We hire out palletizing robots to breweries, feed mills and builders' merchants. We need a floor-mounted palletizing arm that stacks layers, sacks and crates of up to 300 kg. The load hangs centred under the tool face and must stay level in every pose.

Each unit moves to a new site several times a year. It works two shifts in dusty, unheated halls, often with operators new to robots. They will run it into its ends of travel. Our fitters must be able to put it back to work on site and find its zero positions again. It must not lose them in storage or routine service.

It bolts to our steel frames, up to 800 mm high. These have eight M20 threads at (±320, ±270) and (±270, ±320) mm from the centre, and two 12 mm locating pins 440 mm apart, 312 mm to one side. Grippers fit ISO 9409-1-125-6-M10 and need air at 5 bar and a 24 V signal cable. The control cabinet is a separate purchase.

The maker will build 400 a year. It has general machining, grinding, gear cutting, sheet metal, welding, painting and assembly, with outside suppliers for castings, forgings, mouldings, heat treatment, drives and bearings.

| Need | Target |
|---|---|
| Payload with gripper | 300 kg |
| Reach from swivel axis | at least 2,800 mm |
| Vertical travel of tool face | at least 2,700 mm |
| Swivel / tool rotation | at least ±160° / ±300° |
| Speed: swivel / arm joints / tool | at least 80 / 90 / 170°/s |
| Load inertia about tool axis | 120 kg m² |
| Repeatability | within 1 mm |
| Overrun at full speed, every end of travel | stopped, structure unharmed |
| Mass / width over the shoulder | at most 2,100 kg / 1,400 mm |
| Supply | 9.5 kVA, 200 V motors |
| Protection | IP54 |
| Factory cost without cabinet | at most €32,000 |

# The design

**What 300 kg at arm's length asks for**

I take a lower arm of 1,250 mm and an upper arm of 1,400 mm. The shoulder stands 270 ahead of the swivel axis and the tool axis 250 ahead of the wrist pivot. With the angle between the arms limited to 170°, the reach is 270 + 2,640 + 250 = 3,160 mm. There the payload alone tilts the swivel with 2,943 N × 3.16 m = 9.3 kN m. With the arm's own weight I estimate 16.2 kN m at rest, and a swivel inertia of about 4,700 kg m².

**1. Keep the load level without a fifth motor**

Payload and wrist turn about the wrist pivot with about 900 N m. A driven tilt axis would need more than the tool axis's drive, which is rated at 8.3 × 91.9 × 0.85 = 0.65 kN m, and even a motor and reducer of that size weigh 34 kg. At 1.4 m they add 470 N m to the upper arm's drive and use up most of its margin. Two levelling rods and a triangle on the elbow axis do the job passively and cost less.

The rear rod is worst off with the lower arm 45° back. Its lever is then 310 cos 45° − 143 sin 45° = 118 mm, and its force 900 / 0.118 = 7.6 kN.

**2. Put both arm drives on the shoulder**

A drive at the elbow would put 78 kg there, and its counterweight another 166 kg. That is 3.0 kN m more for the lower arm's drive to hold, and the link it saves gives back only about 0.5. With the arm level, the drive would need 5.9 kN m and has 4.7.

So both drives sit on the shoulder axis, one in each cheek of the turning head. The right one turns a crank, and a link pulls the upper arm's tail. The motors end at 335 + 288 = 623 mm from the middle, so the width is 1,246 mm.

The tail's pin lies 460 behind and 40 above the elbow, 5° off the arm's line. This gives the link the same 120 mm lever at both limits of the arm angle, 20° and 170°. The drive's peak of 11.9 kN m then pulls 100 kN. At 170° the link passes the shoulder only 120 mm from its axis, where the lower arm's foot has a radius of 180. The link is therefore bowed, with its inner edge 114 behind the line of its pins.

**3. Balance, so that one motor size will do**

| Axis | Needed | Available |
|---|---|---|
| Swivel | 4,700 kg m² × 2 rad/s² = 9.4 kN m | 9.8 kN m, the reducer's limit |
| Lower arm | 7.8 kN m level, less 4.4 from springs = 3.4; at most about 3.8, some 65° forward | 35 × 159 × 0.85 = 4.7 rated, 11.9 peak |
| Upper arm | 5.3 kN m, less 1.1 from a counterweight = 4.2 | 4.7 rated, 11.9 peak |
| Tool | 120 kg m² × 15 rad/s² = 1.8 kN m | 23 × 91.9 × 0.85 = 1.8 peak |

Unbalanced, both arm axes would overload their motors at rest. A weight for the lower arm would need 4,400 / (9.81 × 0.6) = 750 kg and break the mass limit. Two nested springs in a drum behind the shoulder do it with about 124 kg. They give 116 N/mm and are squeezed 245 mm with the arm level, so they pull 28 kN at a lever of 153 mm.

The upper arm's weight sits on the crank, where the lower arm's drive doesn't carry it. It is 166 kg of grey iron.

The same 5.5 kW motor now serves three axes: one spare for the hirer's van and one price. Its brake holds 60 × 159 = 9.5 kN m, enough for the lower arm even with no springs.

**4. Close the link's pull inside the shoulder**

The link runs 167 mm beside the middle of the crank reducer's bearings. At 100 kN that is 16.7 kN m, and they bear 11. A 120 × 180 × 46 spherical roller bearing between crank and lower arm stands only 13 mm from the link's plane and takes the pull; its static rating is 500 kN.

To keep the axis from being over-located, this reducer has 0.4 mm of room in its cheek. Three set screws centre it before it is bolted.

The forks at elbow, wrist and link use cylindrical roller bearings, which don't wedge the ears apart. Two share the 100 kN, and each is rated at 145 kN static.

**5. A hollow waist for power, signals and air**

Long cable runs hung outside would be torn off on a hire site. The swivel reducer is hollow, its motor stands 160 mm off the axis, and a 109 : 19 spur stage joins them. The spur stage is on the fast side: 0.35 mm of backlash, with the gears' centres at their widest, at 136 mm radius, divided by 33.14, moves the tool 0.24 mm at full reach.

Nine cables and one hose rise through a plastic-lined tube and twist freely over 502 mm. At ±180° that is 358°/m, and they are bought for 360. The tool axis is hollow too. Its motor stands 112 mm aside, and a tube of 62 mm bore leads the gripper's lines through.

**6. Ends of travel that can be hit**

At 90°/s the loaded swivel holds ½ × 4,700 × 1.57² = 5.8 kJ. A fixed stop would take its own width out of the turn, so the stop swings and the arm gets its full ±180°. Its slotted nose crushes, and a fitter replaces it.

Polyurethane buffers of 80 × 50 mm guard the lower arm's rear end and the upper arm's top end. Three of 63 × 25 guard the lower arm's front end and both limits of the arm angle. Pins through reamed holes find every axis's zero. The encoders' backup battery sits on its own cover. With its single plug it has to be changed with the cabinet switched on, for the encoders to keep their zeros, and a fitter stands beside a live arm. So the board must get a second battery plug, with its own diode lest one pack charge the other, which isn't drawn yet. Then the new pack goes on first, with the cabinet off.

**Making, at 400 a year**

- Base, head, arms, crank, link, motor plates, balancer drum and nose: ductile iron sand castings. Patterns pay at this volume, and cores give hollow arms without long welds.
- Triangle, rods, wrist housing: A356 sand castings, heat-treated to T6, to keep weight off the elbow and wrist.
- Counterweight: sawn from continuously cast bar, which needs no pattern; one slanted cut makes two.
- Caps, rings, trunnions, tool flange: turned C45.
- Pivot shafts, balancer rod and pin: sawn from ground, hardened shafting.
- Spur gears: hobbed and case-hardened 16MnCr5.
- Motor block and gear cover: milled 6061-T6.
- Covers and swinging stop: laser-cut steel.
- Bought: reducers, motors, bearings, seals, buffers, cables, connectors.

**Assembly and service**

1. Screw the swivel reducer to the base from below with nine M20, then set the head on it.
2. Draw the harness up untwisted and clip it; fit the stop and the swivel motor.
3. On the bench, join counterweight, link and crank, then balancer, lower arm and crank. Lower all of it into the head.
4. Fit the trunnions, then both shoulder reducers and motors from outside.
5. Fit the upper arm, elbow shaft, triangle, wrist and rods.
6. Connect the leads, close the gland and covers, grease, take the balancer's sleeve off, pin the zeros and run in.

In service, a split sleeve on the balancer's rod holds the springs before their pin is drawn. It is a C45 ring of 41 × 60 mm, 56 long, sawn into halves that a hose clip keeps on the rod. With the lower arm 40° back, 70 mm of rod lie bare between the balancer's nose and its eye. There the fitter puts the sleeve on, with the cabinet off. He then stands clear and inches the arm up to 33°, where the sleeve takes the springs' 116 × 90 = 10.4 kN and the pin comes loose. The cabinet is off again before he draws it. With the pin back in, he stands clear, inches the arm back to 40° and takes the sleeve off, again with the cabinet off. It must not stay on, as the upright arm leaves only 25 mm between nose and eye. Each robot has its own sleeve, packed with its zero pins, and assembly needs it from step 3 until the lower arm's drive can inch the arm back in step 6, as the springs are never slack.

**Check against the brief**

- Payload 300 kg: static holding torques met; fatigue to be tested.
- Reach: met, 3,160 mm against 2,800.
- Vertical travel: met on an 800 mm frame. It runs from 880 + 1,250 + 374 − 300 = 2,204 mm above the base to 820 below it, and 3,004 of that is above the floor, against 2,700. On a frame under 500 mm the floor cuts it below the target. Are any of the hirer's frames that low?
- Rotation: met, ±180° and ±360°. The changes to the stops, below, leave at least ±160° and ±300°.
- Speeds: geared for 90 / 100 and 110 / 195°/s, at up to 2,990 rpm; to be tested loaded.
- Load inertia: to be tested. The motor allows about 15 rad/s², less what its own rotor takes.
- Repeatability: to be tested.
- Overrun: missed in part. The three small buffers suit half speed only, so the controller must slow the arm there. The tool axis has no fixed stop, only the controller; nor has the upper arm's lower end, unless the user screws blocks on. The other stops rely on the brakes too, and are to be tested. The small buffers must give way to ones sized for full speed, with one more at the upper arm's lower end. The tool axis needs a loose ring with a cushioned dog, to take the load's ½ × 120 × 3.4² = 0.7 kJ between ±300° and ±360°.
- Mass: met, 1,820 kg of 2,100. Width: met, 1,246 mm of 1,400.
- Supply 9.5 kVA and IP54: to be tested. The motors are rated at 3 × 5.5 + 1.3 = 17.8 kW together, so the mean over a stacking cycle must be worked out first. Balancing serves the first; lip seals, gasket and gland the second.
- Cost: not costed; it must be, against €32,000, before release. The shared motor, passive levelling and sand castings serve it.
- Level load: met, as each rod is as long as its arm, 1,250 and 1,400 mm.
- Frame and gripper: met. Eight 22 mm holes and two reamed 12 mm ones match the frame; the flange has six M10 on 125 mm, and the wrist has sockets for air and 24 V.
- Zeros: met in storage, as 4 Ah at 0.1 mA last 40,000 h. A battery change with the cabinet off still loses them, until the board has its second battery plug.
- Moving: not shown. The slinging of 1,820 kg by the head's lug must be worked out, and the transport brackets drawn.
- Unheated halls: not shown. The hirer must name the lowest temperature, to choose grease, seals and cables by.

Weak spots that stay open:

- The swivel's bearings are rated at 24.5 kN m. At full reach the controller must hold both arm axes to about 2 rad/s², or 1 with the swivel at full speed, so far pallets stack more slowly. An emergency stop heeds no such limit: its brakes can bring 16.2 + (9.5 − 3.4) + (9.5 − 4.2) = 27.6 kN m. The swivel's full speed, which costs as much as 1 rad/s², adds about (24.5 − 16.2) / 2 = 4.2. These 31.8 kN m and a buffer's blow must be checked against the maker's short-term limit.
- The harness has almost no twist in reserve. A crash that crushes the swivel's stop, at up to 188°, takes it past its rating. A fixed stop that crushes must replace the swinging one and catch the arm from 165°, as the brief asks for ±160° and not the full turn.
- The aluminium castings yield at about 190 MPa, and their stress at full acceleration is not proven. They need strain-gauge and fatigue tests first.

The new buffers, the swivel's and the tool's new stops, the second battery plug, the balancer's sleeve, the zero pins and the transport brackets are not in the model that follows yet. Its release waits for them, the costing, the slinging and bearing checks and the castings' tests.

design.py (build123d, millimetres) builds the pieces and their assembly, and ends with product, the parts list, where each made piece names the folder of its shop programs. Its other words: bodies: what moves as one, the first standing still; joins: how the copies of a body hold; joints: a tree, each at 0 in the pose drawn; stops: copies that meet at the end of a range; loops: pins that close a linkage; couples: gears, screws, belts and cables; followers: pushed along until they touch; springs: their two ends; cables: drawn only; order: each copy with the way it comes from, and how far; show: about six seconds of the product at work; stands: false if it is held, hung or bolted down; mounted: what a wall, door or bench holds; pushed: stays until it is moved on; yearly: how many are made in a year; spec: the ratings, loads, sizes and flows of such a product; drives: what moves each axis; tools: tool points with their payload; unit: two parts of one bought reducer or screw; tolerances: datums, sizes and fits that matter, by piece. Part 1 of 5:

FILE: design.py
"""Four-axis palletizing robot, 300 kg. Forward is -x; the levelling rods lie on the robot's left, -y."""

import math
from bisect import bisect
from functools import cache
from typing import NamedTuple

from build123d import *


# ---------------------------------------------------------------- axes; points are (x, z)
SHOULDER = (-270, 880)  # the L and U axis, from the foot of the swivel axis
LOWER_LENGTH = 1250
UPPER_LENGTH = 1400
TAIL = (460, 40)  # the drive link's pins, from shoulder and elbow
REAR_PIN = (310, 143)  # the rear rod's pins, from shoulder and elbow
FRONT_PIN = (-440, 345)  # the upper rod's pins, from elbow and wrist pivot
TOOL_X, TOOL_Z = -250, -300  # the flange's face, from the wrist pivot
LEAN = 33  # lower arm, back from upright
RISE = 1.5  # upper arm, above level

LINK_Y = 92  # middle of the drive link
REAR_ROD_Y = -365
UPPER_ROD_Y = -190
BALANCER_Y = -165
TRUNNION = (330, 862)
BALANCER_ARM = 160  # from the shoulder axis to the balancer's pin

STOCK = 3  # machining allowance on castings
DRAFT = 1.5
LEAD_IN = 1  # chamfer at the mouth of a seat
PRESS = 0.08  # interference of a cable tube in its seat
RING_FIT = 0.04  # largest interference of a bearing's pressed ring; it is in the seat or the journal
PLAY = 0.05  # clearance of a spigot, off the shaft
TOOLING = 9  # holes by which castings are screwed to the machine's table

# ---------------------------------------------------------------- standard sizes
PITCH = {3: 0.5, 4: 0.7, 5: 0.8, 6: 1, 8: 1.25, 10: 1.5, 12: 1.75, 16: 2, 20: 2.5}
TAP_DRILL = {3: 2.5, 4: 3.3, 5: 4.2, 6: 5, 8: 6.8, 10: 8.5, 12: 10.2, 16: 14, 20: 17.5}
CLEAR = {3: 3.4, 4: 4.5, 5: 5.5, 6: 6.6, 8: 9, 10: 11, 12: 13.5, 16: 17.5, 20: 22}
HEAD = {3: 5.5, 4: 7, 5: 8.5, 6: 10, 8: 13, 10: 16, 12: 18, 16: 24, 20: 30}  # ISO 4762
KEY = {3: 2.5, 4: 3, 5: 4, 6: 5, 8: 6, 10: 8, 12: 10, 16: 14, 20: 17}
BASE_UP = (Align.CENTER, Align.CENTER, Align.MIN)
TOP_DOWN = (Align.CENTER, Align.CENTER, Align.MAX)


# ---------------------------------------------------------------- planes, patterns and forms
def left(y, at=(0, 0)):
    """A face that looks to -y, centred on the point (x, z)."""
    return Plane((at[0], y, at[1]), x_dir=(1, 0, 0), z_dir=(0, -1, 0))


def right(y, at=(0, 0)):
    """A face that looks to +y; its own y runs downward."""
    return Plane((at[0], y, at[1]), x_dir=(1, 0, 0), z_dir=(0, 1, 0))


def up(z, at=(0, 0)):
    return Plane((*at, z), x_dir=(1, 0, 0), z_dir=(0, 0, 1))


def down(z, at=(0, 0)):
    """A face that looks down; its own y runs to -y."""
    return Plane((*at, z), x_dir=(1, 0, 0), z_dir=(0, 0, -1))


def front(x, at=(0, 0)):
    """A face that looks to -x, centred on the point (y, z)."""
    return Plane((x, *at), x_dir=(0, -1, 0), z_dir=(-1, 0, 0))


def rear(x, at=(0, 0)):
    return Plane((x, *at), x_dir=(0, 1, 0), z_dir=(1, 0, 0))


def polar(radius, angle):
    return radius * math.cos(math.radians(angle)), radius * math.sin(math.radians(angle))


def ring(radius, count, start=0.0):
    return [polar(radius, start + 360 * k / count) for k in range(count)]


def groups(radius, spread, start=60):
    """Holes in the three posts of a reducer's carrier."""
    return [polar(radius, start + 120 * k + a) for k in range(3) for a in spread]


def corners(a, b):
    return [(a, b), (-a, b), (-a, -b), (a, -b)]


def rounded(a, b, radius, at=(0, 0)):
    return [(at[0] + x, at[1] + y, radius) for x, y in corners(a / 2, b / 2)]


def flipped(points):
    """The same pattern, seen from the other side."""
    return [(p[0], -p[1], *p[2:]) for p in points]


def outline(points):
    """A flat face through corners (u, v), or (u, v, radius) where they are rounded."""
    with BuildSketch() as sketch:
        Polygon(*[p[:2] for p in points], align=None)
        for p in points:
            if len(p) > 2:
                fillet(sketch.vertices().sort_by_distance((*p[:2], 0))[0], p[2])
    return sketch.face()


def prism(plane, points, depth, edge=0, back=0):
    """The outline, extruded out of the plane, or into it by a negative depth; edge and back round its far and near rim."""
    with BuildPart() as part:
        extrude(plane * outline(points), amount=abs(depth), dir=plane.z_dir * math.copysign(1, depth))
        for radius, k in ((edge, -1), (back, 0)):
            if radius:
                fillet(part.faces().sort_by(Axis(plane.origin, plane.z_dir))[k].edges(), radius)
    return part.solid()


def slab(points, y0, y1, edge=0, back=0):
    """A side outline (x, z) from y0 to y1; edge rounds the rim at y0, back the rim at y1."""
    return prism(left(y1), points, y1 - y0, edge, back)


def drafted(points, y0, y1):
    """A side outline (x, z) at y0, drawn toward y1 with draft."""
    with BuildPart() as part:
        extrude(left(y0) * outline(points), amount=abs(y1 - y0), dir=(0, math.copysign(1, y1 - y0), 0), taper=DRAFT)
    return part.solid()


def swung(points, angle):
    """Points (along a radius, across it), on the radius at that angle from +x toward +z."""
    c, s = polar(1, angle)
    return [(c * u - s * v, s * u + c * v, *more) for u, v, *more in points]


def turned(profile, plane=Plane.XY):
    """The half section (r, z), revolved about the plane's normal."""
    with BuildPart() as part:
        revolve(plane * (Plane.XZ * outline(profile)), axis=Axis(plane.origin, plane.z_dir))
    return part.solid()


def boss(plane, d, depth, stock=STOCK):
    """A round boss behind a face, d across at the face, with draft and machining stock."""
    return turned([(0, stock), (d / 2, stock), (d / 2 + (depth + stock) * math.tan(math.radians(DRAFT)), -depth), (0, -depth)], plane)


def rod(plane, d, depth, start=0.0):
    """A cylinder that runs into the plane."""
    return Solid.make_cylinder(d / 2, depth + start, plane.offset(-depth))


def block(x0, x1, y0, y1, z0, z1):
    return Solid.make_box(x1 - x0, y1 - y0, z1 - z0, Plane((x0, y0, z0)))


def flowing(rows, count):
    """Rows at even steps of their first number, on curves that pass through the given rows without overshoot."""
    stations = [row[0] for row in rows]
    rates = [[(v - u) / (b[0] - a[0]) for u, v in zip(a, b)] for a, b in zip(rows, rows[1:])]
    slopes = [rates[0], *([2 * p * q / (p + q) if p * q > 0 else 0 for p, q in zip(a, b)] for a, b in zip(rates, rates[1:])), rates[-1]]
    result = []
    for i in range(count):
        s = stations[0] + (stations[-1] - stations[0]) * i / (count - 1)
        k = min(bisect(stations, s), len(rows) - 1) - 1
        h = stations[k + 1] - stations[k]
        t = (s - stations[k]) / h
        result.append([(1 + 2 * t) * (1 - t) ** 2 * a + t * (1 - t) ** 2 * h * p + t * t * (3 - 2 * t) * b + t * t * (t - 1) * h * q
                       for a, b, p, q in zip(rows[k], rows[k + 1], slopes[k], slopes[k + 1])])
    return result


def lofted(sections, ruled=False):
    """A solid through (plane, corners) sections."""
    with BuildPart() as part:
        loft([plane * outline(points) for plane, points in sections], ruled=ruled)
    return part.solid()


def box_section(y0, y1, a0, a1, radius, wall=0):
    """Corners (y, a) of an arm's section: flat flanks, round corners, and draft from the parting at y = 0."""
    y0, y1, a0, a1, radius = y0 + wall, y1 - wall, a0 + wall, a1 - wall, max(radius - wall, 8)
    fall0, fall1 = (abs(y) * math.tan(math.radians(DRAFT)) for y in (y0, y1))
    return [(0, a0), (y1, a0 + fall1, radius), (y1, a1 - fall1, radius), (0, a1), (y0, a1 - fall0, radius), (y0, a0 + fall0, radius)]


# ---------------------------------------------------------------- machined features
class Seat(NamedTuple):
    """A milled round recess. cored: the diameter that is open before; inner: the one that is open in its floor."""
    name: str
    plane: Plane
    d: float
    depth: float
    cored: float = 0
    inner: float | None = None
    fit: bool = False
    lead_in: bool = True

    def solids(self):
        r = self.d / 2
        mouth = [(r + LEAD_IN, 0), (r, -LEAD_IN)] if self.fit and self.lead_in else [(r, 0)]
        return [turned([(0, 0), *mouth, (r, -self.depth), (0, -self.depth)], self.plane)]


def faced(name, plane, d, cored=0):
    """The casting's stock, milled off a face within the diameter d."""
    return Seat(name, plane.offset(STOCK + 1), d, STOCK + 1, cored)


class Spigot(NamedTuple):
    """A milled round spigot that ends at the plane; the metal round it is cleared out to the diameter outer."""
    name: str
    plane: Plane
    d: float
    depth: float
    outer: float

    def solids(self):
        r = self.d / 2
        return [turned([(r - LEAD_IN, 0), (self.outer / 2, 0), (self.outer / 2, -self.depth), (r, -self.depth), (r, -LEAD_IN)], self.plane)]


class Holes(NamedTuple):
    """A pattern of holes; kind: drill, ream or tap. sunk: the diameter and depth of a counterbore."""
    name: str
    plane: Plane
    points: list
    d: float
    depth: float
    kind: str = "drill"
    through: bool = False
    sunk: tuple | None = None
    fine: float = 0  # pitch, if not the coarse one
    point: float = 140  # the drill's angle

    @property
    def pitch(self):
        return self.fine or PITCH.get(self.d, 0)

    @property
    def pilot(self):
        """The drill's diameter."""
        if self.kind == "tap":
            return self.d - self.fine if self.fine else TAP_DRILL[self.d]
        return self.d - (0.2 if self.d <= 13 else 0.5) * (self.kind == "ream")

    @property
    def drilled(self):
        """The depth of the drilled hole at full diameter."""
        return self.depth + 3 * self.pitch * (self.kind == "tap" and not self.through)

    def places(self, lift=0.0):
        return [self.plane.location * Pos(*p, lift) for p in self.points]

    def solids(self):
        r, pilot = self.d / 2, self.pilot / 2
        mouth = [(self.sunk[0] / 2, 0), (self.sunk[0] / 2, -self.sunk[1]), (r, -self.sunk[1])] if self.sunk else [(r, 0)]
        below = [(pilot, -self.depth), (pilot, -self.drilled)] if self.drilled > self.depth else []
        point = 0 if self.through else pilot / math.tan(math.radians(self.point / 2))
        hole = turned([(0, 0), *mouth, (r, -self.depth), *below, (0, -self.drilled - point)])
        return [hole.moved(place) for place in self.places()]


class Flat(NamedTuple):
    """A milled flat face: the stock over a rectangle about the plane's origin."""
    name: str
    plane: Plane
    length: float
    width: float

    def solids(self):
        return [prism(self.plane, corners(self.length / 2, self.width / 2), STOCK + 1)]


def cuts(features):
    return [solid for feature in features for solid in feature.solids()]


def tooling(plane, points, depth, d=TOOLING):
    return Holes("tooling holes", plane, points, d, depth, through=True)


def wall_holes(points, y0, y1, depth):
    """Small tooling holes (x, z) in line through both flanks of a hollow arm"""
    return [tooling(left(y0), points, depth, 5.5), tooling(right(y1), flipped(points), depth, 5.5)]


class Clip(NamedTuple):
    """DIN 3016-1, rubber-lined."""
    bore: float
    band: float
    reach: float  # from its screw to its loop's middle
    screw: int

    @property
    def loop(self):
        return self.bore / 2 + 3


ARM_CLIP, HEAD_CLIP, RETURN_CLIP, WRIST_CLIP = Clip(25, 15, 26, 6), Clip(60, 25, 48, 8), Clip(48, 25, 42, 8), Clip(18, 15, 22, 6)
BUNDLE_Y = -13  # the wrist's cables and hose, in the arms
CLIP_Y = BUNDLE_Y + ARM_CLIP.reach


# ---------------------------------------------------------------- pivots
class Taper(NamedTuple):
    """A taper roller bearing; the last three are the diameters of the abutments that clear its cage."""
    bore: float
    outside: float
    width: float
    cup: float  # width of the outer ring
    roller: float
    rollers: int
    at_cone: float
    behind_cup: float
    before_cup: float


LARGE = Taper(60, 95, 23, 17.5, 8.6, 24, 67, 85, 91)  # 32012: triangle
SMALL = Taper(40, 68, 19, 14.5, 6.6, 22, 46, 61, 65)  # 32008: levelling rods
# The forks of elbow, wrist and drive link have cylindrical rollers, which don't wedge their ears apart. Each outer ring's one rib lies toward its cap,
# so that a cap takes only the side force of a swivel, 3 kN at most.
FORK_BEARING, FORK_ROLLERS = (60, 95, 26), (9, 16, 26)  # NCF 3012; its rollers' diameter, length and number
LARGE_SEAL, SMALL_SEAL = (70, 85, 8), (50, 65, 8)  # shaft, bore, width
CAP_THICK, CAP_SPIGOT, CAP_DISH = 8, 7, 3
SHIM, SHIM_SOLD = 1, 2  # a fork's two shims are peeled to 0.05 to 0.1 of end play, and so take up 2 either way
LARGE_CAP, SMALL_CAP = 124, 102
LARGE_CAP_SCREWS, SMALL_CAP_SCREWS = ring(55, 3, 40), ring(43, 3, 90)
EAR_REACH = 53  # from a fork's cap face to the hub between its ears
EAR = 47  # thickness of an ear
EAR_SEAT, EAR_SEAL = CAP_SPIGOT + FORK_BEARING[2] + 1, 43  # depths of the bearing's and the seal's seat
EYE_GAP, EYE_WIDTH = 5, 36
LARGE_CORE, SMALL_CORE = 76, 56  # cast holes, which stay as the ways for spacers and sleeves


class Overhung(NamedTuple):
    """A boss whose load lies beside it. Its two bearings stand back to back, with a ring between the cups and one between the cones;
    that one is ground to give the preload, and the shaft's end screw clamps it. Depths are from the cap's face."""
    bearing: Taper
    seal: tuple
    core: float
    cap: float
    screws: list
    length: float
    recess: float  # to the outer cone
    apart: float  # length of the rings

    @property
    def outer_cup(self):
        return self.recess + self.bearing.width

    @property
    def inner_cup(self):
        return self.outer_cup + self.apart

    @property
    def inner_cone(self):
        return self.inner_cup + self.bearing.width

    @property
    def seal_floor(self):
        return self.length - 4

    def cuts(self, name, plane):
        b = self.bearing
        floor = self.inner_cup + b.cup
        step = self.inner_cone + 3 if b.before_cup > self.seal[1] else floor
        return [faced(f"{name}, cap face", plane, self.cap + 14, self.core),
                Seat(f"{name}, bearing seat", plane, b.outside, floor, self.core, fit=True),
                *[Seat(f"{name}, room for the cage", plane.offset(-floor), b.before_cup, step - floor, self.core)] * (step > floor),
                Seat(f"{name}, seal seat", plane.offset(-step), self.seal[1], self.seal_floor - step, self.core, fit=True, lead_in=False),
                Holes(f"{name}, cap screws", plane, self.screws, 6, 18, "tap")]


ROD_PIVOT = Overhung(SMALL, SMALL_SEAL, SMALL_CORE, SMALL_CAP, SMALL_CAP_SCREWS, 78, 4, 21)
HUB_PIVOT = Overhung(LARGE, LARGE_SEAL, LARGE_CORE, LARGE_CAP, LARGE_CAP_SCREWS, 109, CAP_SPIGOT, 40)
ROD_BOSS = ROD_PIVOT.length


def ear_cuts(name, plane):
    return [faced(f"{name}, cap face", plane, LARGE_CAP + 26, LARGE_CORE),
            Seat(f"{name}, bearing seat", plane, LARGE.outside, EAR_SEAT, LARGE_CORE, fit=True),
            Seat(f"{name}, seal seat", plane.offset(-EAR_SEAT), LARGE_SEAL[1], EAR_SEAL - EAR_SEAT, LARGE_CORE, fit=True),
            Holes(f"{name}, cap screws", plane, LARGE_CAP_SCREWS, 6, 14, "tap")]


HUB_CORE = LARGE.bore - 2 * STOCK


def hub_cuts(name, y0, y1, at, d):
    """Both faces of a hub, and the H7 bore that its h6 shaft slides into; a long hub is relieved between two lands."""
    land, bore = 45, LARGE.bore
    faces = [faced(f"{name}, left face", left(y0, at), d, HUB_CORE), faced(f"{name}, right face", right(y1, at), d, HUB_CORE)]
    if y1 - y0 < 2 * land:
        return [*faces, Seat(f"{name}, bore", right(y1, at), bore, y1 - y0, HUB_CORE, fit=True)]
    return [*faces, Seat(f"{name}, left land", left(y0, at), bore, land, HUB_CORE, fit=True), Seat(f"{name}, right land", right(y1, at), bore, land, HUB_CORE, fit=True)]


def hub_core(y0, y1, at):
    r, land = HUB_CORE / 2, 42
    return turned([(0, 6), (r, 6), (r, -land), (r + 6, -land), (r + 6, land + y0 - y1), (r, land + y0 - y1), (r, y0 - y1 - 6), (0, y0 - y1 - 6)], left(y0, at))


# ---------------------------------------------------------------- end stops and home positions
BUFFER_D, BUFFER_HIGH, BUFFER_STUD = 63, 25, 18
LARGE_BUFFER_D, LARGE_BUFFER_HIGH = 80, 50  # at half its height it has taken 1.3 kJ, and presses with 130 kN
OVERRUN = 1  # from the end of a range to its buffer
L_BACK, L_FORWARD, U_UP, U_DOWN, ARMS_LEAST = 45, 90, 15.5, 120, 20
ANVIL_ANGLE, ANVIL_R = 305, 238  # under the shoulder, a dog on the lower arm and one on the crank each meet a large buffer here
ANVIL_IN, ANVIL_OUT, DOG_R = ANVIL_R - LARGE_BUFFER_D / 2, ANVIL_R + LARGE_BUFFER_D / 2, ANVIL_R + 36
L_DOG_Y, U_DOG_Y = 32, 168
HOME_PIN = 10  # it passes through both links of an axis at its zero: swivel ahead, lower arm upright, crank level
S_HOME, L_HOME, U_HOME = (115, 310), (-62, 250), (205, 0)


# ---------------------------------------------------------------- drives
class Motor(NamedTuple):
    frame: float  # side of the square flange
    pilot: float
    circle: float  # of the four screws
    screw: int
    flange: float  # its thickness
    body: float  # from the flange's face to the end of the square body
    drum: float  # to the end of the round brake housing
    length: float  # to the end of the encoder's cover
    shaft: float
    reach: float  # the shaft's length
    key: tuple  # DIN 6885: width, height, length
    stator: tuple  # bore, outside, stack
    end_screw: int

    @property
    def screws(self):
        return ring(self.circle / 2, 4, 45)


BIG = Motor(180, 114.3, 200, 12, 20, 178, 258, 288, 35, 60, (10, 8, 32), (98, 150, 120), 8)  # S, L and U
LITTLE = Motor(130, 110, 145, 8, 14, 125, 190, 215, 24, 52, (8, 7, 20), (66, 106, 76), 6)  # T

# Swivel: heights above the floor
S_CARRIER, S_CARRIER_Z = 340, 192
S_FLANGE, S_FLANGE_Z, S_DECK_Z = 490, 235, 265
S_PILOT = 420
S_BASE_SCREWS = groups(125, (-24, 0, 24), 180)
S_HEAD_SCREWS, S_CASE_SCREWS = ([polar(231, a) for a in angles] for angles in (range(120, 421, 20), (150, 190)))  # the head's stand all round but for the motor
S_MODULE, S_WHEEL_TEETH, S_PINION_TEETH, S_RATIO = 2.5, 109, 19, 33.14
S_MOTOR_AT = (0, S_MODULE * (S_WHEEL_TEETH + S_PINION_TEETH) / 2)
S_WHEEL_Z, S_CEILING_Z, S_SEAT_Z, S_MOTOR_Z = 300, 329, 358, 410
S_BEARING = (120, 150, 16)
S_SEAL, S_PINION_SEAL = (100, 120, 12), (60, 80, 8)
S_TUBE_BORE = 90
S_BLOCK_SPIGOT, S_BLOCK_FOOT = 100, 170
S_BLOCK_SCREWS = ring(72, 4)

# Shoulder: distances from the middle plane, the same on both sides
OUTPUT_Y, OUTPUT_D = 190, 236
CASE_PILOT, CASE_FLANGE = 284, 325
CASE_SEAT_Y, PLATE_SEAT_Y, PLATE_Y, MOTOR_Y = 260, 287, 310, 335
PLATE_D = 332
OUTPUT_SCREWS = groups(98, (-24, -8, 8, 24))
PLATE_SCREWS = ring(151, 16, 11.25)
ARM_RATIO = 159
INPUT_SEAL = (50, 72, 8)
SUPPORT_BEARING, SUPPORT_Y = (120, 180, 46), 82  # it closes the drive link's pull between crank and lower arm: 48 kN at rest, 100 kN at U's peak

# Wrist: heights from the wrist pivot
T_AT = (TOOL_X, 0)
T_OUTPUT_Z, T_CASE_Z, T_SEAT_Z, T_PLATE_Z, T_MOTOR_Z = -276, -258, -188, -75, -50
T_CASE, T_PILOT = 234, 180
T_CASE_SCREWS = ring(106, 24, 7.5)
T_MODULE, T_WHEEL_TEETH, T_PINION_TEETH, T_RATIO = 2, 80, 32, 36.75
T_OFFSET = T_MODULE * (T_WHEEL_TEETH + T_PINION_TEETH) / 2
T_BEARING = (80, 100, 10)
T_SEAL = (70, 90, 10)
T_TUBE_BORE = 62
T_PLATE_SCREWS = [polar(97, a) for a in (0, 180, 230, 310)] + [(x, y) for x in (-75, 75) for y in (66, 112)]


# ---------------------------------------------------------------- base
FOOT_HALF, FOOT_THICK = 355, 40
FOOT_SIDE = [(-360, -55, 20), (-322, -100, 40), (-322, -212, 60), (-FOOT_HALF, -268, 30), (-FOOT_HALF, -FOOT_HALF, 22), (-262, -FOOT_HALF, 40), (-160, -300, 50),
             (0, -352, 330), (160, -300, 50), (262, -FOOT_HALF, 40), (FOOT_HALF, -FOOT_HALF, 22), (FOOT_HALF, -262, 30), (322, -200, 40)]
NECK_R, NECK_TOP, NECK_WALL, BASE_DECK_Z = 245, 197, 24, 160
BOX_HALF, BOX_FRONT, BOX_REAR, BOX_TOP, TUNNEL_TOP, BOX_WALL = 130, 416, 515, 298, 152, 16
ANCHORS = corners(320, 270) + corners(270, 320)
FOOT_PAD, FOOT_PADS = 114, corners(286, 286)  # the machined square under each foot
# The head's dog swings the stop until it lies flat on a horn, at 181 degrees, and then crushes its slotted nose, which can't escape between the two.
# With the brake, that takes the loaded robot's 6 kJ within 7 degrees: 150 kN on the dog, 210 on the horn, 65 on the pin. The stop is then renewed.
STOP_AT, STOP_Z, STOP_HALF, STOP_THICK, STOP_SWING = (490, 0), BOX_TOP + 2, 34, 25, 38
STOP_PIN, STOP_SOCKET = 25, 34
STOP_LOCK = rear(BOX_REAR, (0, STOP_Z - 20))
HORN_REAR, HORN_TOP = BOX_REAR - 30, 334
HORN_FACE = [(x, STOP_HALF / math.cos(math.radians(STOP_SWING)) + (STOP_AT[0] - x) * math.tan(math.radians(STOP_SWING))) for x in (BOX_FRONT, HORN_REAR)]
HORN = [(*p, 5) for p in (*HORN_FACE, (HORN_REAR, BOX_HALF), (BOX_FRONT, BOX_HALF))]
NECK_BLEND = [(168, 176), (211, BOX_HALF - 1, 70), (300, BOX_HALF - 1)]
BOX_FLOOR, BASE_EARTH = 18, (470, 70)  # the base's earth screw
BULKHEAD, GLAND_D, GLAND_LENGTH = rear(330, (0, 80)), 100, 40  # shuts the connector box off from the tunnel, and holds the harness
GLAND_SEAT = GLAND_D - 2
S_DRAIN_ANGLE, S_DRAIN_Z, S_DRAIN_R = 120, 176, 60  # the swivel's lower grease port, drilled through a rib of the deck
S_DRAIN = Plane((*polar(NECK_R + 7, S_DRAIN_ANGLE), S_DRAIN_Z), x_dir=(0, 0, 1), z_dir=(*polar(1, S_DRAIN_ANGLE), 0))
S_TUBE_CORE = S_SEAL[0] - 2 * STOCK
PANEL_Z, PANEL_SIZE, PANEL_OPENING = 97, (2 * BOX_HALF, 166), (200, 138)
BATTERY_Z, BATTERY_COVER_SIZE, BATTERY_OPENING = 227, (244, 90), (200, 62)
PANEL_SCREWS, BATTERY_COVER_SCREWS = corners(113, 72) + ring(113, 2), corners(113, 34)

BASE_CUTS = [
    *[Flat("foot", down(0, at), FOOT_PAD + 6, FOOT_PAD + 6) for at in FOOT_PADS],
    faced("seat of the reducer's screws", down(BASE_DECK_Z), 304, 190),
    Holes("reducer screws", down(BASE_DECK_Z), S_BASE_SCREWS, CLEAR[20], S_CARRIER_Z - BASE_DECK_Z, through=True),
    faced("top of the neck", up(NECK_TOP), 2 * NECK_R + 14, 334),
    Seat("pilot of the swivel reducer", up(NECK_TOP), S_CARRIER, NECK_TOP - S_CARRIER_Z, 334, S_TUBE_CORE, True),
    Seat("bore of the cable tube", up(S_CARRIER_Z), S_SEAL[0] - PRESS, 28, S_TUBE_CORE, fit=True),
    faced("seat of the stop", up(STOP_Z, STOP_AT), 52),
    Seat("socket of the stop's pin", up(STOP_Z, STOP_AT), STOP_PIN, STOP_SOCKET, fit=True),
    Holes("set screw of the stop's pin", STOP_LOCK, [(0, 0)], 8, 14, "tap", True),
    Holes("grease way", S_DRAIN, [(0, 0)], 16.5, NECK_R + 5 - S_DRAIN_R, point=118),
    Holes("grease way under the reducer", up(S_CARRIER_Z), [polar(S_DRAIN_R, S_DRAIN_ANGLE)], 8, S_CARRIER_Z - S_DRAIN_Z),
    Holes("grease inlet", S_DRAIN, [(0, 0)], 18, 16, "tap", fine=1.5),
    Holes("home pin", rear(HORN_REAR, S_HOME), [(0, 0)], HOME_PIN, HORN_REAR - BOX_FRONT, "ream", True),
    Holes("earth screw", down(6), flipped([BASE_EARTH]), 6, BOX_FLOOR - 6, "tap", True),
    Holes("anchor holes", up(FOOT_THICK), ANCHORS, 22, FOOT_THICK, through=True),
    Holes("holes for the transport brackets", up(FOOT_THICK), corners(280, 238) + corners(238, 280), 12, 20, "tap"),
    Holes("locating holes", up(FOOT_THICK), [(-220, 312), (220, 312)], 12, FOOT_THICK, "ream", True),
    Holes("panel screws", rear(BOX_REAR, (0, PANEL_Z)), PANEL_SCREWS, 6, 14, "tap"),
    Holes("battery cover screws", rear(BOX_REAR, (0, BATTERY_Z)), BATTERY_COVER_SCREWS, 6, 14, "tap"),
    tooling(up(FOOT_THICK), [(0, -305), (0, 305), (-305, 0), (300, -170), (300, 170)], FOOT_THICK),
]


@cache
def base_casting():
    inner, half = NECK_R - NECK_WALL, BOX_HALF - BOX_WALL
    with BuildPart() as base:
        add(prism(up(4), FOOT_SIDE + flipped(FOOT_SIDE)[::-1], FOOT_THICK - 4, 4))
        add([prism(up(-STOCK, at), [(*p, 22) for p in corners(FOOT_PAD / 2, FOOT_PAD / 2)], 8) for at in FOOT_PADS])
        add(turned([(0, 20), (296, 20), (296, FOOT_THICK + 4, 3), (NECK_R + 3, FOOT_THICK + 6, 32), (NECK_R, NECK_TOP + STOCK), (0, NECK_TOP + STOCK)]))
        # tunnel and connector box, with two horns that limit the swinging stop
        add(slab([(200, 6), (BOX_REAR, 6), (BOX_REAR, BOX_TOP), (BOX_FRONT, BOX_TOP), (BOX_FRONT - 30, TUNNEL_TOP, 25), (200, TUNNEL_TOP)], -BOX_HALF, BOX_HALF))
        add([prism(up(BOX_TOP - 4), horn, HORN_TOP - BOX_TOP + 4, 3) for horn in (HORN, flipped(HORN))])
        add(prism(up(FOOT_THICK - 4), NECK_BLEND + flipped(NECK_BLEND)[::-1], TUNNEL_TOP - FOOT_THICK + 4))
        add(boss(up(STOP_Z, STOP_AT), 44, 10))
        add([turned([(0, 0), (inner, 0), (inner, BASE_DECK_Z + 6, 24), (156, BASE_DECK_Z + 6), (150, BASE_DECK_Z - STOCK), (100, BASE_DECK_Z - STOCK), (94, BASE_DECK_Z + 6),
                     (S_TUBE_CORE / 2, BASE_DECK_Z + 6), (S_TUBE_CORE / 2, S_CARRIER_Z + STOCK), (167, S_CARRIER_Z + STOCK), (167, 210), (0, 210)]),
             slab([(150, BOX_FLOOR), (BOX_REAR - 22, BOX_FLOOR), (BOX_REAR - 22, BOX_TOP - 30), (BOX_FRONT + 10, BOX_TOP - 30), (BOX_FRONT - 17, TUNNEL_TOP - BOX_WALL, 36), (150, TUNNEL_TOP - BOX_WALL)], -half, half),
             *[prism(rear(BOX_REAR - 30, (0, z)), rounded(*size, 15), 40) for z, size in ((PANEL_Z, PANEL_OPENING), (BATTERY_Z, BATTERY_OPENING))],
             *[rod(up(60, at), 34, 70) for at in corners(97, 282)]], mode=Mode.SUBTRACT)
        add(block(BULKHEAD.origin.X + 13, BULKHEAD.origin.X + GLAND_LENGTH - 13, -half - 2, half + 2, 12, TUNNEL_TOP - 6))
        add(rod(BULKHEAD, GLAND_D + 28, 0, GLAND_LENGTH))
        add(rod(BULKHEAD, GLAND_SEAT, 0, GLAND_LENGTH), mode=Mode.SUBTRACT)
        add([block(S_DRAIN_R - 4, inner + 5, -18, 18, BASE_DECK_Z + 1, BASE_DECK_Z + 10).rotate(Axis.Z, S_DRAIN_ANGLE), boss(S_DRAIN, 34, 16, 0)])
        add(boss(down(STOP_Z - STOP_SOCKET - 10, STOP_AT), 44, 14, 0))  # keeps the pin's socket blind
        # ribs under the deck
        add([slab([(160, BASE_DECK_Z + 10), (160, BASE_DECK_Z - 15), (inner - 10, 50), (inner + 5, 50), (inner + 5, BASE_DECK_Z + 10)], -8, 8).rotate(Axis.Z, a) for a in (60, 100, 155, 205, 260, 300)])
    return base.part


def make_base():
    with BuildPart() as base:
        add(base_casting())
        add(cuts(BASE_CUTS), mode=Mode.SUBTRACT)
    return base.part


# ---------------------------------------------------------------- turning head
RIM_R, RIM_Z, FLOOR_Z, TRACK_Z = 350, 290, 322, 332
HEAD_WALL = 26
# z, front, left, right, and the radii at the front left, front right and rear
HEAD_ROWS = [(310, -296, -296, 296, 286, 286, 280), (375, -284, -284, 284, 274, 274, 274), (450, -284, -284, 284, 274, 274, 274), (530, -330, -286, 282, 232, 232, 274),
             (620, -394, -290, 274, 165, 175, 270), (710, -446, -298, 262, 85, 120, 264), (790, -452, -303, 258, 76, 90, 264), (880, -452, -304, 258, 76, 80, 264)]
HEAD_REAR = 284
CHEEK_R, CHEEK_Y, FORK_LEFT, FORK_RIGHT, SADDLE_Z = 183, 312, -222, 215, 708
STOP_RING_R, STOP_RING_Y = 250, 241
CRADLE_GAP, CRADLE_WALL, CRADLE_Z = 174, 30, 572
TRUNNION_BOSS, TRUNNION_BORE = 132, 70
TRUNNION_SCREWS = ring(55, 4, 45)
POST_AT = (SHOULDER[0] + REAR_PIN[0], SHOULDER[1] + REAR_PIN[1])
POST_FACE = left(REAR_ROD_Y - EYE_WIDTH / 2 - EYE_GAP - ROD_BOSS, POST_AT)
CHEEK_SIDES = (("left", left, -1), ("right", right, 1))
TRUNNION_FACES = [side(BALANCER_Y + s * (CRADLE_GAP + CRADLE_WALL + 4), TRUNNION) for _, side, s in CHEEK_SIDES]
STOP_BLOCK_HOLES = [polar(229, -a) for a in range(57, 200, 15)]
CRADLE_BOSSES = [(170, 726), (170, 638)]
LIFTING_LUG, LIFTING_LUG_SIZE, LUG_NOTCH = (-44, 250), (72, 80), (22, 8)  # from the shoulder axis
DOG_TIP, DOG_TOP, DOG_SHELF_Z = 410, 348, STOP_Z + STOP_THICK + 4  # the swivel's dog: a narrow tooth under a wedge that passes over the stop
DOG_TOOTH, DOG_WEDGE, DOG_FOOT = (half + flipped(half)[::-1] for half in (
    [(-340, 42), (-356, 18, 12), (-DOG_TIP, 16, 8)], [(-272, 84), (-330, 84, 30), (-DOG_TIP - 10, 18, 12)], [(-274, 80), (-328, 80), (-347, 30)]))
ROOF_Z, COLLAR_Z, S_PLUG = 350, 368, polar(120, 30)  # the gear room's roof, the collar of its seal, and its grease outlet
S_SEAL_Z = S_CEILING_Z + S_BEARING[2] + S_SEAL[2] + 2
S_WAY_CORE = S_SEAL[0] - 2
# The harness twists along the swivel's axis, up to a clip over the cradle's lip. The motors' cables arch over from there, and the return clip holds them
# on their way down, clear of the balancer. Each clip is screwed to a lug on the cradle's front edge
HARNESS_Z, RETURN_Z, ARCH_SPAN, ARCH_ANGLE, HARNESS_LUG = 665, 620, 152, 260, 16
RETURN_AT = polar(ARCH_SPAN, ARCH_ANGLE)
HARNESS_FACES = [Plane((x + clip.reach, y - clip.loop, z), x_dir=(-1, 0, 0), z_dir=(0, 1, 0)) for clip, (x, y), z in ((HEAD_CLIP, (0, 0), HARNESS_Z), (RETURN_CLIP, RETURN_AT, RETURN_Z))]
LUG_HEAD = [(-12, 14, 12), (14, 14, 12)]  # a lug's outline runs back and down from its screw
HARNESS_LUGS = [[(2, -60), (-46, -60), *LUG_HEAD, (14, -20, 30)], [(-28, -42), (-56, -24), *LUG_HEAD, (14, -12, 20)]]
# The support bearing ties the crank to the lower arm, so the U reducer floats in its seat. Three set screws on its flange bring that bearing to the middle
# of its play before the plate's screws are tightened, and stay
U_FLOAT, CENTRING_R, CENTRING_LENGTH = 0.4, CHEEK_R + 1, 20
CENTRING = [Plane((SHOULDER[0] + CENTRING_R * u, (CASE_SEAT_Y + PLATE_SEAT_Y) / 2, SHOULDER[1] + CENTRING_R * v), x_dir=(0, 1, 0), z_dir=(u, 0, v)) for u, v in ring(1, 3, 90)]
HORN_SCREW = left(BALANCER_Y - CRADLE_GAP - CRADLE_WALL, (222, 873))  # for a cable tie's saddle
SADDLE_BUFFER = up(SADDLE_Z - 1, (-412, -125))  # the lower arm's front meets it
ANVIL_BUFFERS = [Plane((SHOULDER[0] + u, y, SHOULDER[1] + v), x_dir=(0, 1, 0), z_dir=(w, 0, h))
                 for (u, v), (w, h) in [swung([(ANVIL_R, -LARGE_BUFFER_HIGH), (0, 1)], ANVIL_ANGLE)] for y in (L_DOG_Y, U_DOG_Y)]
RIM_FLAT = RIM_R - 6  # it lies on this flat while it is milled

HEAD_CUTS = [
    faced("seat of the swivel reducer", down(S_DECK_Z), S_FLANGE + 16, S_PILOT - 2 * STOCK),
    Seat("pilot of the swivel reducer", down(S_DECK_Z), S_PILOT, 14, S_PILOT - 2 * STOCK, fit=True),
    faced("ceiling of the gear room", down(S_CEILING_Z), 196, S_WAY_CORE),
    Seat("seat of the centre bearing", down(S_CEILING_Z), S_BEARING[1], S_BEARING[2] + 0.5, S_WAY_CORE, fit=True),
    Seat("seat of the tube's seal", down(S_CEILING_Z + S_BEARING[2] + 0.5), S_SEAL[1], S_SEAL[2] + 1.5, S_WAY_CORE, fit=True),
    Seat("way for the cable tube", down(S_SEAL_Z), S_SEAL[0] + 4, COLLAR_Z + 1 - S_SEAL_Z, S_WAY_CORE),
    Seat("pilot of the motor block", down(S_WHEEL_Z - 6, S_MOTOR_AT), S_BLOCK_SPIGOT, S_SEAT_Z - S_WHEEL_Z + 10, S_BLOCK_SPIGOT - 2 * STOCK, fit=True, lead_in=False),
    Holes("swivel reducer screws", up(FLOOR_Z), S_HEAD_SCREWS, CLEAR[12], FLOOR_Z - S_DECK_Z, through=True),
    Holes("grease outlet", up(ROOF_Z), [S_PLUG], 10, ROOF_Z - S_CEILING_Z, "tap", True, fine=1),
    *[Holes("harness clip", face, [(0, 0)], HEAD_CLIP.screw, HARNESS_LUG, "tap", True) for face in HARNESS_FACES],
    *[Holes("stud of a buffer", face, [(0, 0)], 12, BUFFER_STUD + 3, "tap") for face in (SADDLE_BUFFER, *ANVIL_BUFFERS)],
    Holes("home pin of the swivel", rear(334, S_HOME), [(0, 0)], HOME_PIN, 22, "ream"),
    Holes("home pins of the arms", right(STOP_RING_Y, SHOULDER), flipped([L_HOME, U_HOME]), HOME_PIN, STOP_RING_Y - FORK_RIGHT, "ream", True),
    Holes("motor block screws", up(S_SEAT_Z, S_MOTOR_AT), S_BLOCK_SCREWS, 10, 18, "tap"),
    *[cut for name, side, s in CHEEK_SIDES for cut in (
        faced(f"{name} cheek", side(s * CHEEK_Y, SHOULDER), 2 * CHEEK_R + 8, PLATE_D - 2),
        Seat(f"{name} cheek, recess of the plate", side(s * CHEEK_Y, SHOULDER), PLATE_D + 4, CHEEK_Y - CASE_SEAT_Y, PLATE_D - 2, CASE_PILOT - 2 * STOCK),
        Seat(f"{name} cheek, pilot of the reducer", side(s * CASE_SEAT_Y, SHOULDER), CASE_PILOT + U_FLOAT * (s > 0), 47, CASE_PILOT - 2 * STOCK, fit=True),
        Holes(f"{name} cheek, plate screws", side(s * CASE_SEAT_Y, SHOULDER), PLATE_SCREWS, 12, 24, "tap"))],
    *[Holes("way to a centring screw", face.offset(40), [(0, 0)], CLEAR[10], 42) for face in CENTRING[1:]],
    *[Holes("centring screw", face, [(0, 0)], 10, CENTRING_R - PLATE_D / 2, "tap", True, fine=1) for face in CENTRING],
    *[cut for (name, *_), face in zip(CHEEK_SIDES, TRUNNION_FACES) for cut in (
        faced(f"{name} trunnion", face, TRUNNION_BOSS + 12, TRUNNION_BORE - 2 * STOCK),
        Seat(f"{name} trunnion, bore", face, TRUNNION_BORE, CRADLE_WALL + 5, TRUNNION_BORE - 2 * STOCK, fit=True),
        Holes(f"{name} trunnion, screws", face, TRUNNION_SCREWS, 8, 18, "tap"))],
    *ROD_PIVOT.cuts("rod post", POST_FACE),
    Holes("holes for stop blocks", right(STOP_RING_Y, SHOULDER), STOP_BLOCK_HOLES, 16, STOP_RING_Y - FORK_RIGHT, "tap", True),
    Holes("clamp bosses", left(BALANCER_Y - CRADLE_GAP - CRADLE_WALL - 6), CRADLE_BOSSES, 8, 14, "tap"),
    Holes("clamp holes in the post", left(-357), [(-48, 635), (-48, 609)], 8, 16, "tap"),
    Holes("clamp hole in the cradle", HORN_SCREW, [(0, 0)], 6, 14, "tap"),
    *[Holes("holes for zone cams", up(z), [polar(332, a) for a in angles], 6, 12, "tap") for z, angles in ((FLOOR_Z, range(246, 289, 14)), (TRACK_Z, [200]), (DOG_TOP, [184]))],
    tooling(up(FLOOR_Z), [polar(325, a) for a in range(24, 108, 6)], FLOOR_Z - RIM_Z),
]
S_BLOCK_SEAT = faced("seat of the motor block", up(S_SEAT_Z, S_MOTOR_AT), S_BLOCK_FOOT + 2)


def head_shell(wall=0):
    """The flared wall that rises from the round neck to the fork."""
    return lofted([(up(z), [(x + wall, y0 + wall, r0 - wall), (HEAD_REAR - wall, y0 + wall, r2 - wall), (HEAD_REAR - wall, y1 - wall, r2 - wall), (x + wall, y1 - wall, r1 - wall)])
                   for z, x, y0, y1, r0, r1, r2 in flowing(HEAD_ROWS, 15)])


def cradle_section(half, bottom, radius):
    return [(BALANCER_Y - half, bottom, radius), (BALANCER_Y + half, bottom, radius), (BALANCER_Y + half, 1000), (BALANCER_Y - half, 1000)]

@cache
def head_casting():
    x, z = SHOULDER
    outer = BALANCER_Y - CRADLE_GAP - CRADLE_WALL
    with BuildPart() as head:
        add(head_shell())
        add(head_shell(HEAD_WALL), mode=Mode.SUBTRACT)
        # the fork's gap, the open side round the swivel motor, and the step under the cradle
        add([slab([(-600, SADDLE_Z), (-100, SADDLE_Z), (-100, 900), (-600, 900)], FORK_LEFT, FORK_RIGHT),
             slab([(-112, 300), (150, 300), (150, 555), (400, 555), (400, 900), (-112, 900)], 40, 400),
             block(0, 400, 165, 400, 300, 900),
             block(-20, 400, -400, 100, CRADLE_Z + 25, 900),
             slab([(-600, 700), (-440, 770), (x, z), (-600, 900)], FORK_RIGHT - 1, 400)], mode=Mode.SUBTRACT)
        add(slab([(-190, 440, 80), (-175, 310), (-106, 310), (-106, 860), (-430, 860), (-466, 775, 25)], FORK_RIGHT + 20, 290, 0, 12))
        add(slab([(-330, 640), (-106, 640), (-106, 860), (-432, 860), (-468, 775, 25), (-400, 685)], FORK_RIGHT, FORK_RIGHT + 26))
        # cheeks
        add([turned([(0, STOCK), (CHEEK_R - 5, STOCK), (CHEEK_R, -25, 40), (CHEEK_R, -CHEEK_Y - FORK_LEFT, 5), (0, -CHEEK_Y - FORK_LEFT)], left(-CHEEK_Y, SHOULDER)),
             turned([(0, STOCK), (CHEEK_R - 5, STOCK), (CHEEK_R + 2, STOP_RING_Y - CHEEK_Y), (0, STOP_RING_Y - CHEEK_Y)], right(CHEEK_Y, SHOULDER))])
        with BuildSketch(left(STOP_RING_Y, SHOULDER)):
            Circle(STOP_RING_R)
            Polygon((-300, -95), (-150, -75), (130, 110), (160, 300), (-300, 300), align=None, mode=Mode.INTERSECT)
            Circle(CHEEK_R + 4)
            with Locations(LIFTING_LUG):
                RectangleRounded(*LIFTING_LUG_SIZE, 6)
            with Locations((LIFTING_LUG[0], LIFTING_LUG[1] + LIFTING_LUG_SIZE[1] / 2)):
                Rectangle(*LUG_NOTCH, mode=Mode.SUBTRACT)
            with Locations((U_HOME[0] - 12, U_HOME[1])):
                RectangleRounded(60, 44, 10)
        extrude(amount=STOP_RING_Y - FORK_RIGHT)
        # cradle of the balancer, with a horn on each side
        cradle = prism(rear(40), cradle_section(CRADLE_GAP + CRADLE_WALL, CRADLE_Z, 150), 400)
        add([cradle & slab([(40, 560), (386, 560, 140), (392, 865), (300, 900, 20), (230, 890, 60), (110, 955), (40, 955)], outer - 10, BALANCER_Y),
             cradle & slab([(40, 560), (386, 560, 140), (392, 865), (275, 865), (262, 700, 40), (205, 652, 20), (40, 650)], BALANCER_Y, 100)])
        add([boss(face, TRUNNION_BOSS, CRADLE_WALL + 4) for face in TRUNNION_FACES])
        add([boss(left(outer - 6, at), 38, 40, 0) for at in CRADLE_BOSSES])
        # post of the rear rod: a pilaster up the left flank, and a bracket that reaches outward
        add(lofted([(up(h), [(x0, y, 10), (x1, y, 22), (x1 + 20, -250), (x0 - 14, -250)]) for h, x0, x1, y in ((315, -50, 60, -284), (480, -62, 50, -346), (640, -68, 50, -356), (800, -62, 50, outer), (955, -34, 50, outer))], True))
        add(lofted([(up(h), [(x0, y, 12), (x1, y, 12), (x2, outer + 22), (x0, outer + 22)]) for h, x0, x1, x2, y in
                    ((775, -52, 150, 190, outer - 1), (858, -42, 112, 175, -456), (950, -28, 100, 125, -459))], True))
        add(slab([(-27, 945), (99, 945), (88, POST_AT[1]), (-8, POST_AT[1])], -458, POST_FACE.origin.Y + ROD_BOSS - 1, 8))
        add(boss(POST_FACE, SMALL_CAP, ROD_BOSS))
        add([prism(rear(-25), cradle_section(CRADLE_GAP, CRADLE_Z + CRADLE_WALL, 125), 480),
             prism(up(345), [(-36, -240), (-36, -262), (30, -262), (36, -240)], 100),
             lofted([(up(h), [(x0, y, 8), (28, y, 8), (36, -230), (x0 - 4, -230)]) for h, x0, y in ((440, -44, -300), (500, -44, -324), (790, -44, -338), (970, -14, -338))], True),
             slab([(-18, 862, 8), (84, 862, 8), (72, 942, 14), (-8, 942, 14)], -480, -392),
             slab([(-20, 800, 8), (110, 800, 8), (90, 842, 8), (-20, 842, 8)], -376, -320)], mode=Mode.SUBTRACT)
        # rim, floor and the room of the swivel gears
        add(turned([(0, S_DECK_Z - STOCK), (S_FLANGE / 2, S_DECK_Z - STOCK), (S_FLANGE / 2 + 4, RIM_Z, 6), (RIM_R, RIM_Z, 3), (RIM_R, FLOOR_Z, 5), (176, FLOOR_Z, 8),
                    (168, ROOF_Z, 10), (94, ROOF_Z, 4), (88, S_SEAT_Z - 1, 4), (68, S_SEAT_Z - 1, 3), (67, COLLAR_Z, 3), (0, COLLAR_Z)]))
        add(boss(up(S_SEAT_Z, S_MOTOR_AT), S_BLOCK_FOOT - 2, 48))
        add([prism(face, lug, -HARNESS_LUG) for face, lug in zip(HARNESS_FACES, HARNESS_LUGS)])
        # the anvil under the shoulder spans from the right flank to a web on the front wall; it and a ledge in the saddle carry the buffers
        face = -LARGE_BUFFER_HIGH
        anvil, web = ([(x + u, z + v, *r) for u, v, *r in swung(points, ANVIL_ANGLE)] for points in (
            [(ANVIL_IN, face - 60, 10), (ANVIL_IN, face), (ANVIL_OUT, face), (ANVIL_OUT, face - 24, 10), (ANVIL_R, face - 60, 10)],
            [(ANVIL_IN - 50, -260), (ANVIL_IN + 4, face - 20), (ANVIL_OUT - 4, face - 10), (ANVIL_OUT + 70, -260)]))
        add([slab(anvil, L_DOG_Y - LARGE_BUFFER_D / 2, FORK_RIGHT + 24, 4), slab(web, L_DOG_Y - HEAD_WALL / 2, L_DOG_Y + HEAD_WALL / 2) & head_shell(4)])
        add(turned([(0, 0), (34, 0), (33, -26, 8), (0, -48)], SADDLE_BUFFER) & head_shell(4))
        add([prism(up(STOP_Z - 2), DOG_TOOTH, DOG_SHELF_Z - STOP_Z + 4), prism(up(DOG_SHELF_Z), DOG_WEDGE, DOG_TOP - DOG_SHELF_Z, 5),
             prism(up(FLOOR_Z - 4), DOG_FOOT, DOG_SHELF_Z - FLOOR_Z + 6)])
        for start, sweep in ((150, 62), (300, 80)):  # raised tracks for the zone cams
            revolve(Plane.XZ.rotated((0, 0, start)) * outline([(318, 315), (344, 315), (344, TRACK_Z, 3), (320, TRACK_Z, 3)]), axis=Axis.Z, revolution_arc=sweep)
        add([turned([(0, 250), (S_PILOT / 2 - STOCK, 250), (S_PILOT / 2 - STOCK, 276), (S_PILOT / 2 + 2, 281), (S_PILOT / 2 + 2, 298, 4), (146, 298, 4), (146, S_CEILING_Z + 1, 4), (96, S_CEILING_Z + 1), (92, S_CEILING_Z - STOCK),
                     (S_WAY_CORE / 2, S_CEILING_Z - STOCK), (S_WAY_CORE / 2, COLLAR_Z + 1), (0, COLLAR_Z + 1)]),
             rod(SADDLE_BUFFER, BUFFER_D + 11, 0, 10),
             rod(up(370, S_MOTOR_AT), S_BLOCK_SPIGOT - 2 * STOCK, 90),
             *[turned([(0, 10), (PLATE_D / 2 - 1, 10), (PLATE_D / 2 - 1, CASE_SEAT_Y + STOCK - CHEEK_Y), (CASE_PILOT / 2 - STOCK, CASE_SEAT_Y + STOCK - CHEEK_Y),
                       (CASE_PILOT / 2 - STOCK, -100), (0, -100)], side(s * CHEEK_Y, SHOULDER)) for _, side, s in CHEEK_SIDES],
             *[rod(face, TRUNNION_BORE - 2 * STOCK, 40, 6) for face in TRUNNION_FACES],
             rod(POST_FACE, SMALL_CORE, ROD_BOSS + 4, 6),
             block(-100, 100, RIM_FLAT, 400, 280, 330),
             # cable windows in both flanks, and the pocket in the gusset
             slab([(-202, 668, 16), (-202, 575, 16), (-140, 512, 20), (-96, 512, 20), (-96, 668, 16)], -330, -230),
             slab([(-250, 635, 16), (-250, 585, 16), (-180, 505, 20), (-140, 505, 16), (-140, 635, 16)], 210, 320),
             slab([(-456, 778, 14), (-424, 812, 10), (-362, 712, 10), (-396, 700, 10)], FORK_RIGHT - 5, FORK_RIGHT + 12)], mode=Mode.SUBTRACT)
    return head.part


def make_head():
    with BuildPart() as head:
        add(head_casting())
        add(cuts([*HEAD_CUTS, S_BLOCK_SEAT]), mode=Mode.SUBTRACT)
    return head.part


# ---------------------------------------------------------------- lower arm: the shoulder axis is its origin, the elbow lies up z
ARM_WALL = 13
FOOT_R, FOOT_LEFT, FOOT_RIGHT = 180, -215, 130
ELBOW_AT = (0, LOWER_LENGTH)
CASING_HALF = 88
ELBOW_FACES = [side(s * (CASING_HALF + EAR_REACH), ELBOW_AT) for _, side, s in CHEEK_SIDES]
# z, left, right, front, rear, corner radius
LOWER_BACK = 40
LOWER_ROWS = [(60, -208, 126, -156, 110, 24), (170, -196, 128, -144, 60, 24), (300, -166, 130, -140, LOWER_BACK + 4, 24), (440, -146, 126, -140, LOWER_BACK, 24), (630, -128, 116, -141, LOWER_BACK, 24),
              (820, -116, 112, -141, LOWER_BACK, 24), (960, -121, 119, -140, LOWER_BACK, 22), (1080, -132, 132, -132, LOWER_BACK + 2, 18), (1170, -135, 136, -102, 56, 16), (1260, -135, 136, -64, 64, 14)]
SCOOP = [(-152, 760), (-60, 960, 200), (70, 1125), (140, 1400), (-152, 1400)]  # between the fork's ears
BACK_PADS = [[(10, 470), (54, 520, 30), (54, 770, 30), (10, 800)], [(10, 800), (58, 860, 30), (60, 1220), (10, 1220)]]  # the left flank runs on past the back
CLEVIS_HALF = 22  # of the slot that the balancer's eye swings in
BALANCER_PIN = (BALANCER_ARM, 0)
BALANCER_PIN_D = 40
# With a split sleeve on the balancer's rod to take the springs' pull, the pin is drawn inward, into the foot's slot; it is greased from there too
BALANCER_PIN_LENGTH, PIN_RECESS, FOOT_SLOT = 100, 2, (-112, 22)
PIN_LOCKS = [rear(BALANCER_ARM + BALANCER_PIN_D / 2, (BALANCER_Y + s * 37, 0)) for s in (-1, 1)]
PIVOT_PLUG = up(LOWER_LENGTH + 70, (0, ELBOW_FACES[0].origin.Y + EAR_SEAT - 0.5))  # greases the elbow's left bearing
LUG_Y = 198
# Two buffers keep the angle between the arms from 20 to 170 degrees: one meets the crank, one the upper arm's tail
LUG_FACE, PAD_FACE = rear(-32, (165, 272)), rear(LOWER_BACK + 2, (60, 985))
LOWER_CLIPS = [front(x, (CLIP_Y, z)) for x, z in ((-25, 100), (10, 975))]

LOWER_CUTS = [
    faced("foot, left face", left(FOOT_LEFT), 2 * FOOT_R + 30, OUTPUT_D - 2 * STOCK),
    Seat("foot, pilot of the reducer", left(FOOT_LEFT), OUTPUT_D, -FOOT_LEFT - OUTPUT_Y, OUTPUT_D - 2 * STOCK, 0, True),
    Holes("foot, output screws", left(-OUTPUT_Y), OUTPUT_SCREWS, 16, 28, "tap"),
    Seat("bore of the balancer's pin", left(FOOT_LEFT, BALANCER_PIN), BALANCER_PIN_D, FOOT_SLOT[0] - FOOT_LEFT + 1, BALANCER_PIN_D - 2 * STOCK, fit=True),
    *[Holes("set screw of the pin", face.offset(18), [(0, 0)], 8, 20, "tap", True) for face in PIN_LOCKS],
    faced("foot, right face", right(FOOT_RIGHT), 2 * FOOT_R - 40, SUPPORT_BEARING[1] - 2 * STOCK),
    Seat("seat of the support bearing", right(FOOT_RIGHT), SUPPORT_BEARING[1], FOOT_RIGHT - SUPPORT_Y + 1, SUPPORT_BEARING[1] - 2 * STOCK, 168, True),
    Holes("drain holes of the seat", right(SUPPORT_Y - 6), flipped([polar(70, a) for a in (187, 210, 280)]), 12, 18, through=True),
    *ear_cuts("left ear", ELBOW_FACES[0]),
    *ear_cuts("right ear", ELBOW_FACES[1]),
    Holes("grease inlet of the left ear", PIVOT_PLUG, [(0, 0)], 6, 10, "tap"),
    Holes("grease way of the left ear", PIVOT_PLUG, [(0, 0)], 3, 24),
    Holes("home pin", right(LUG_Y, L_HOME), [(0, 0)], HOME_PIN, 16, "ream"),
    Holes("stud of the crank's buffer", LUG_FACE, [(0, 0)], 12, BUFFER_STUD + 3, "tap"),
    Holes("stud of the tail's buffer", PAD_FACE, [(0, 0)], 12, PAD_FACE.origin.X - LOWER_CLIPS[1].origin.X, "tap", True),
    *[Holes("clip screw", face, [(0, 0)], 6, 13, "tap") for face in LOWER_CLIPS],
    *wall_holes([(0, z) for z in (640, 740, 840, 930)], -129, 118, 30),
]


def lower_body(rows, wall=0):
    return lofted([(Plane((0, 0, z), x_dir=(0, -1, 0), z_dir=(0, 0, 1)), box_section(-y1, -y0, x0, x1, r, wall)) for z, y0, y1, x0, x1, r in rows])
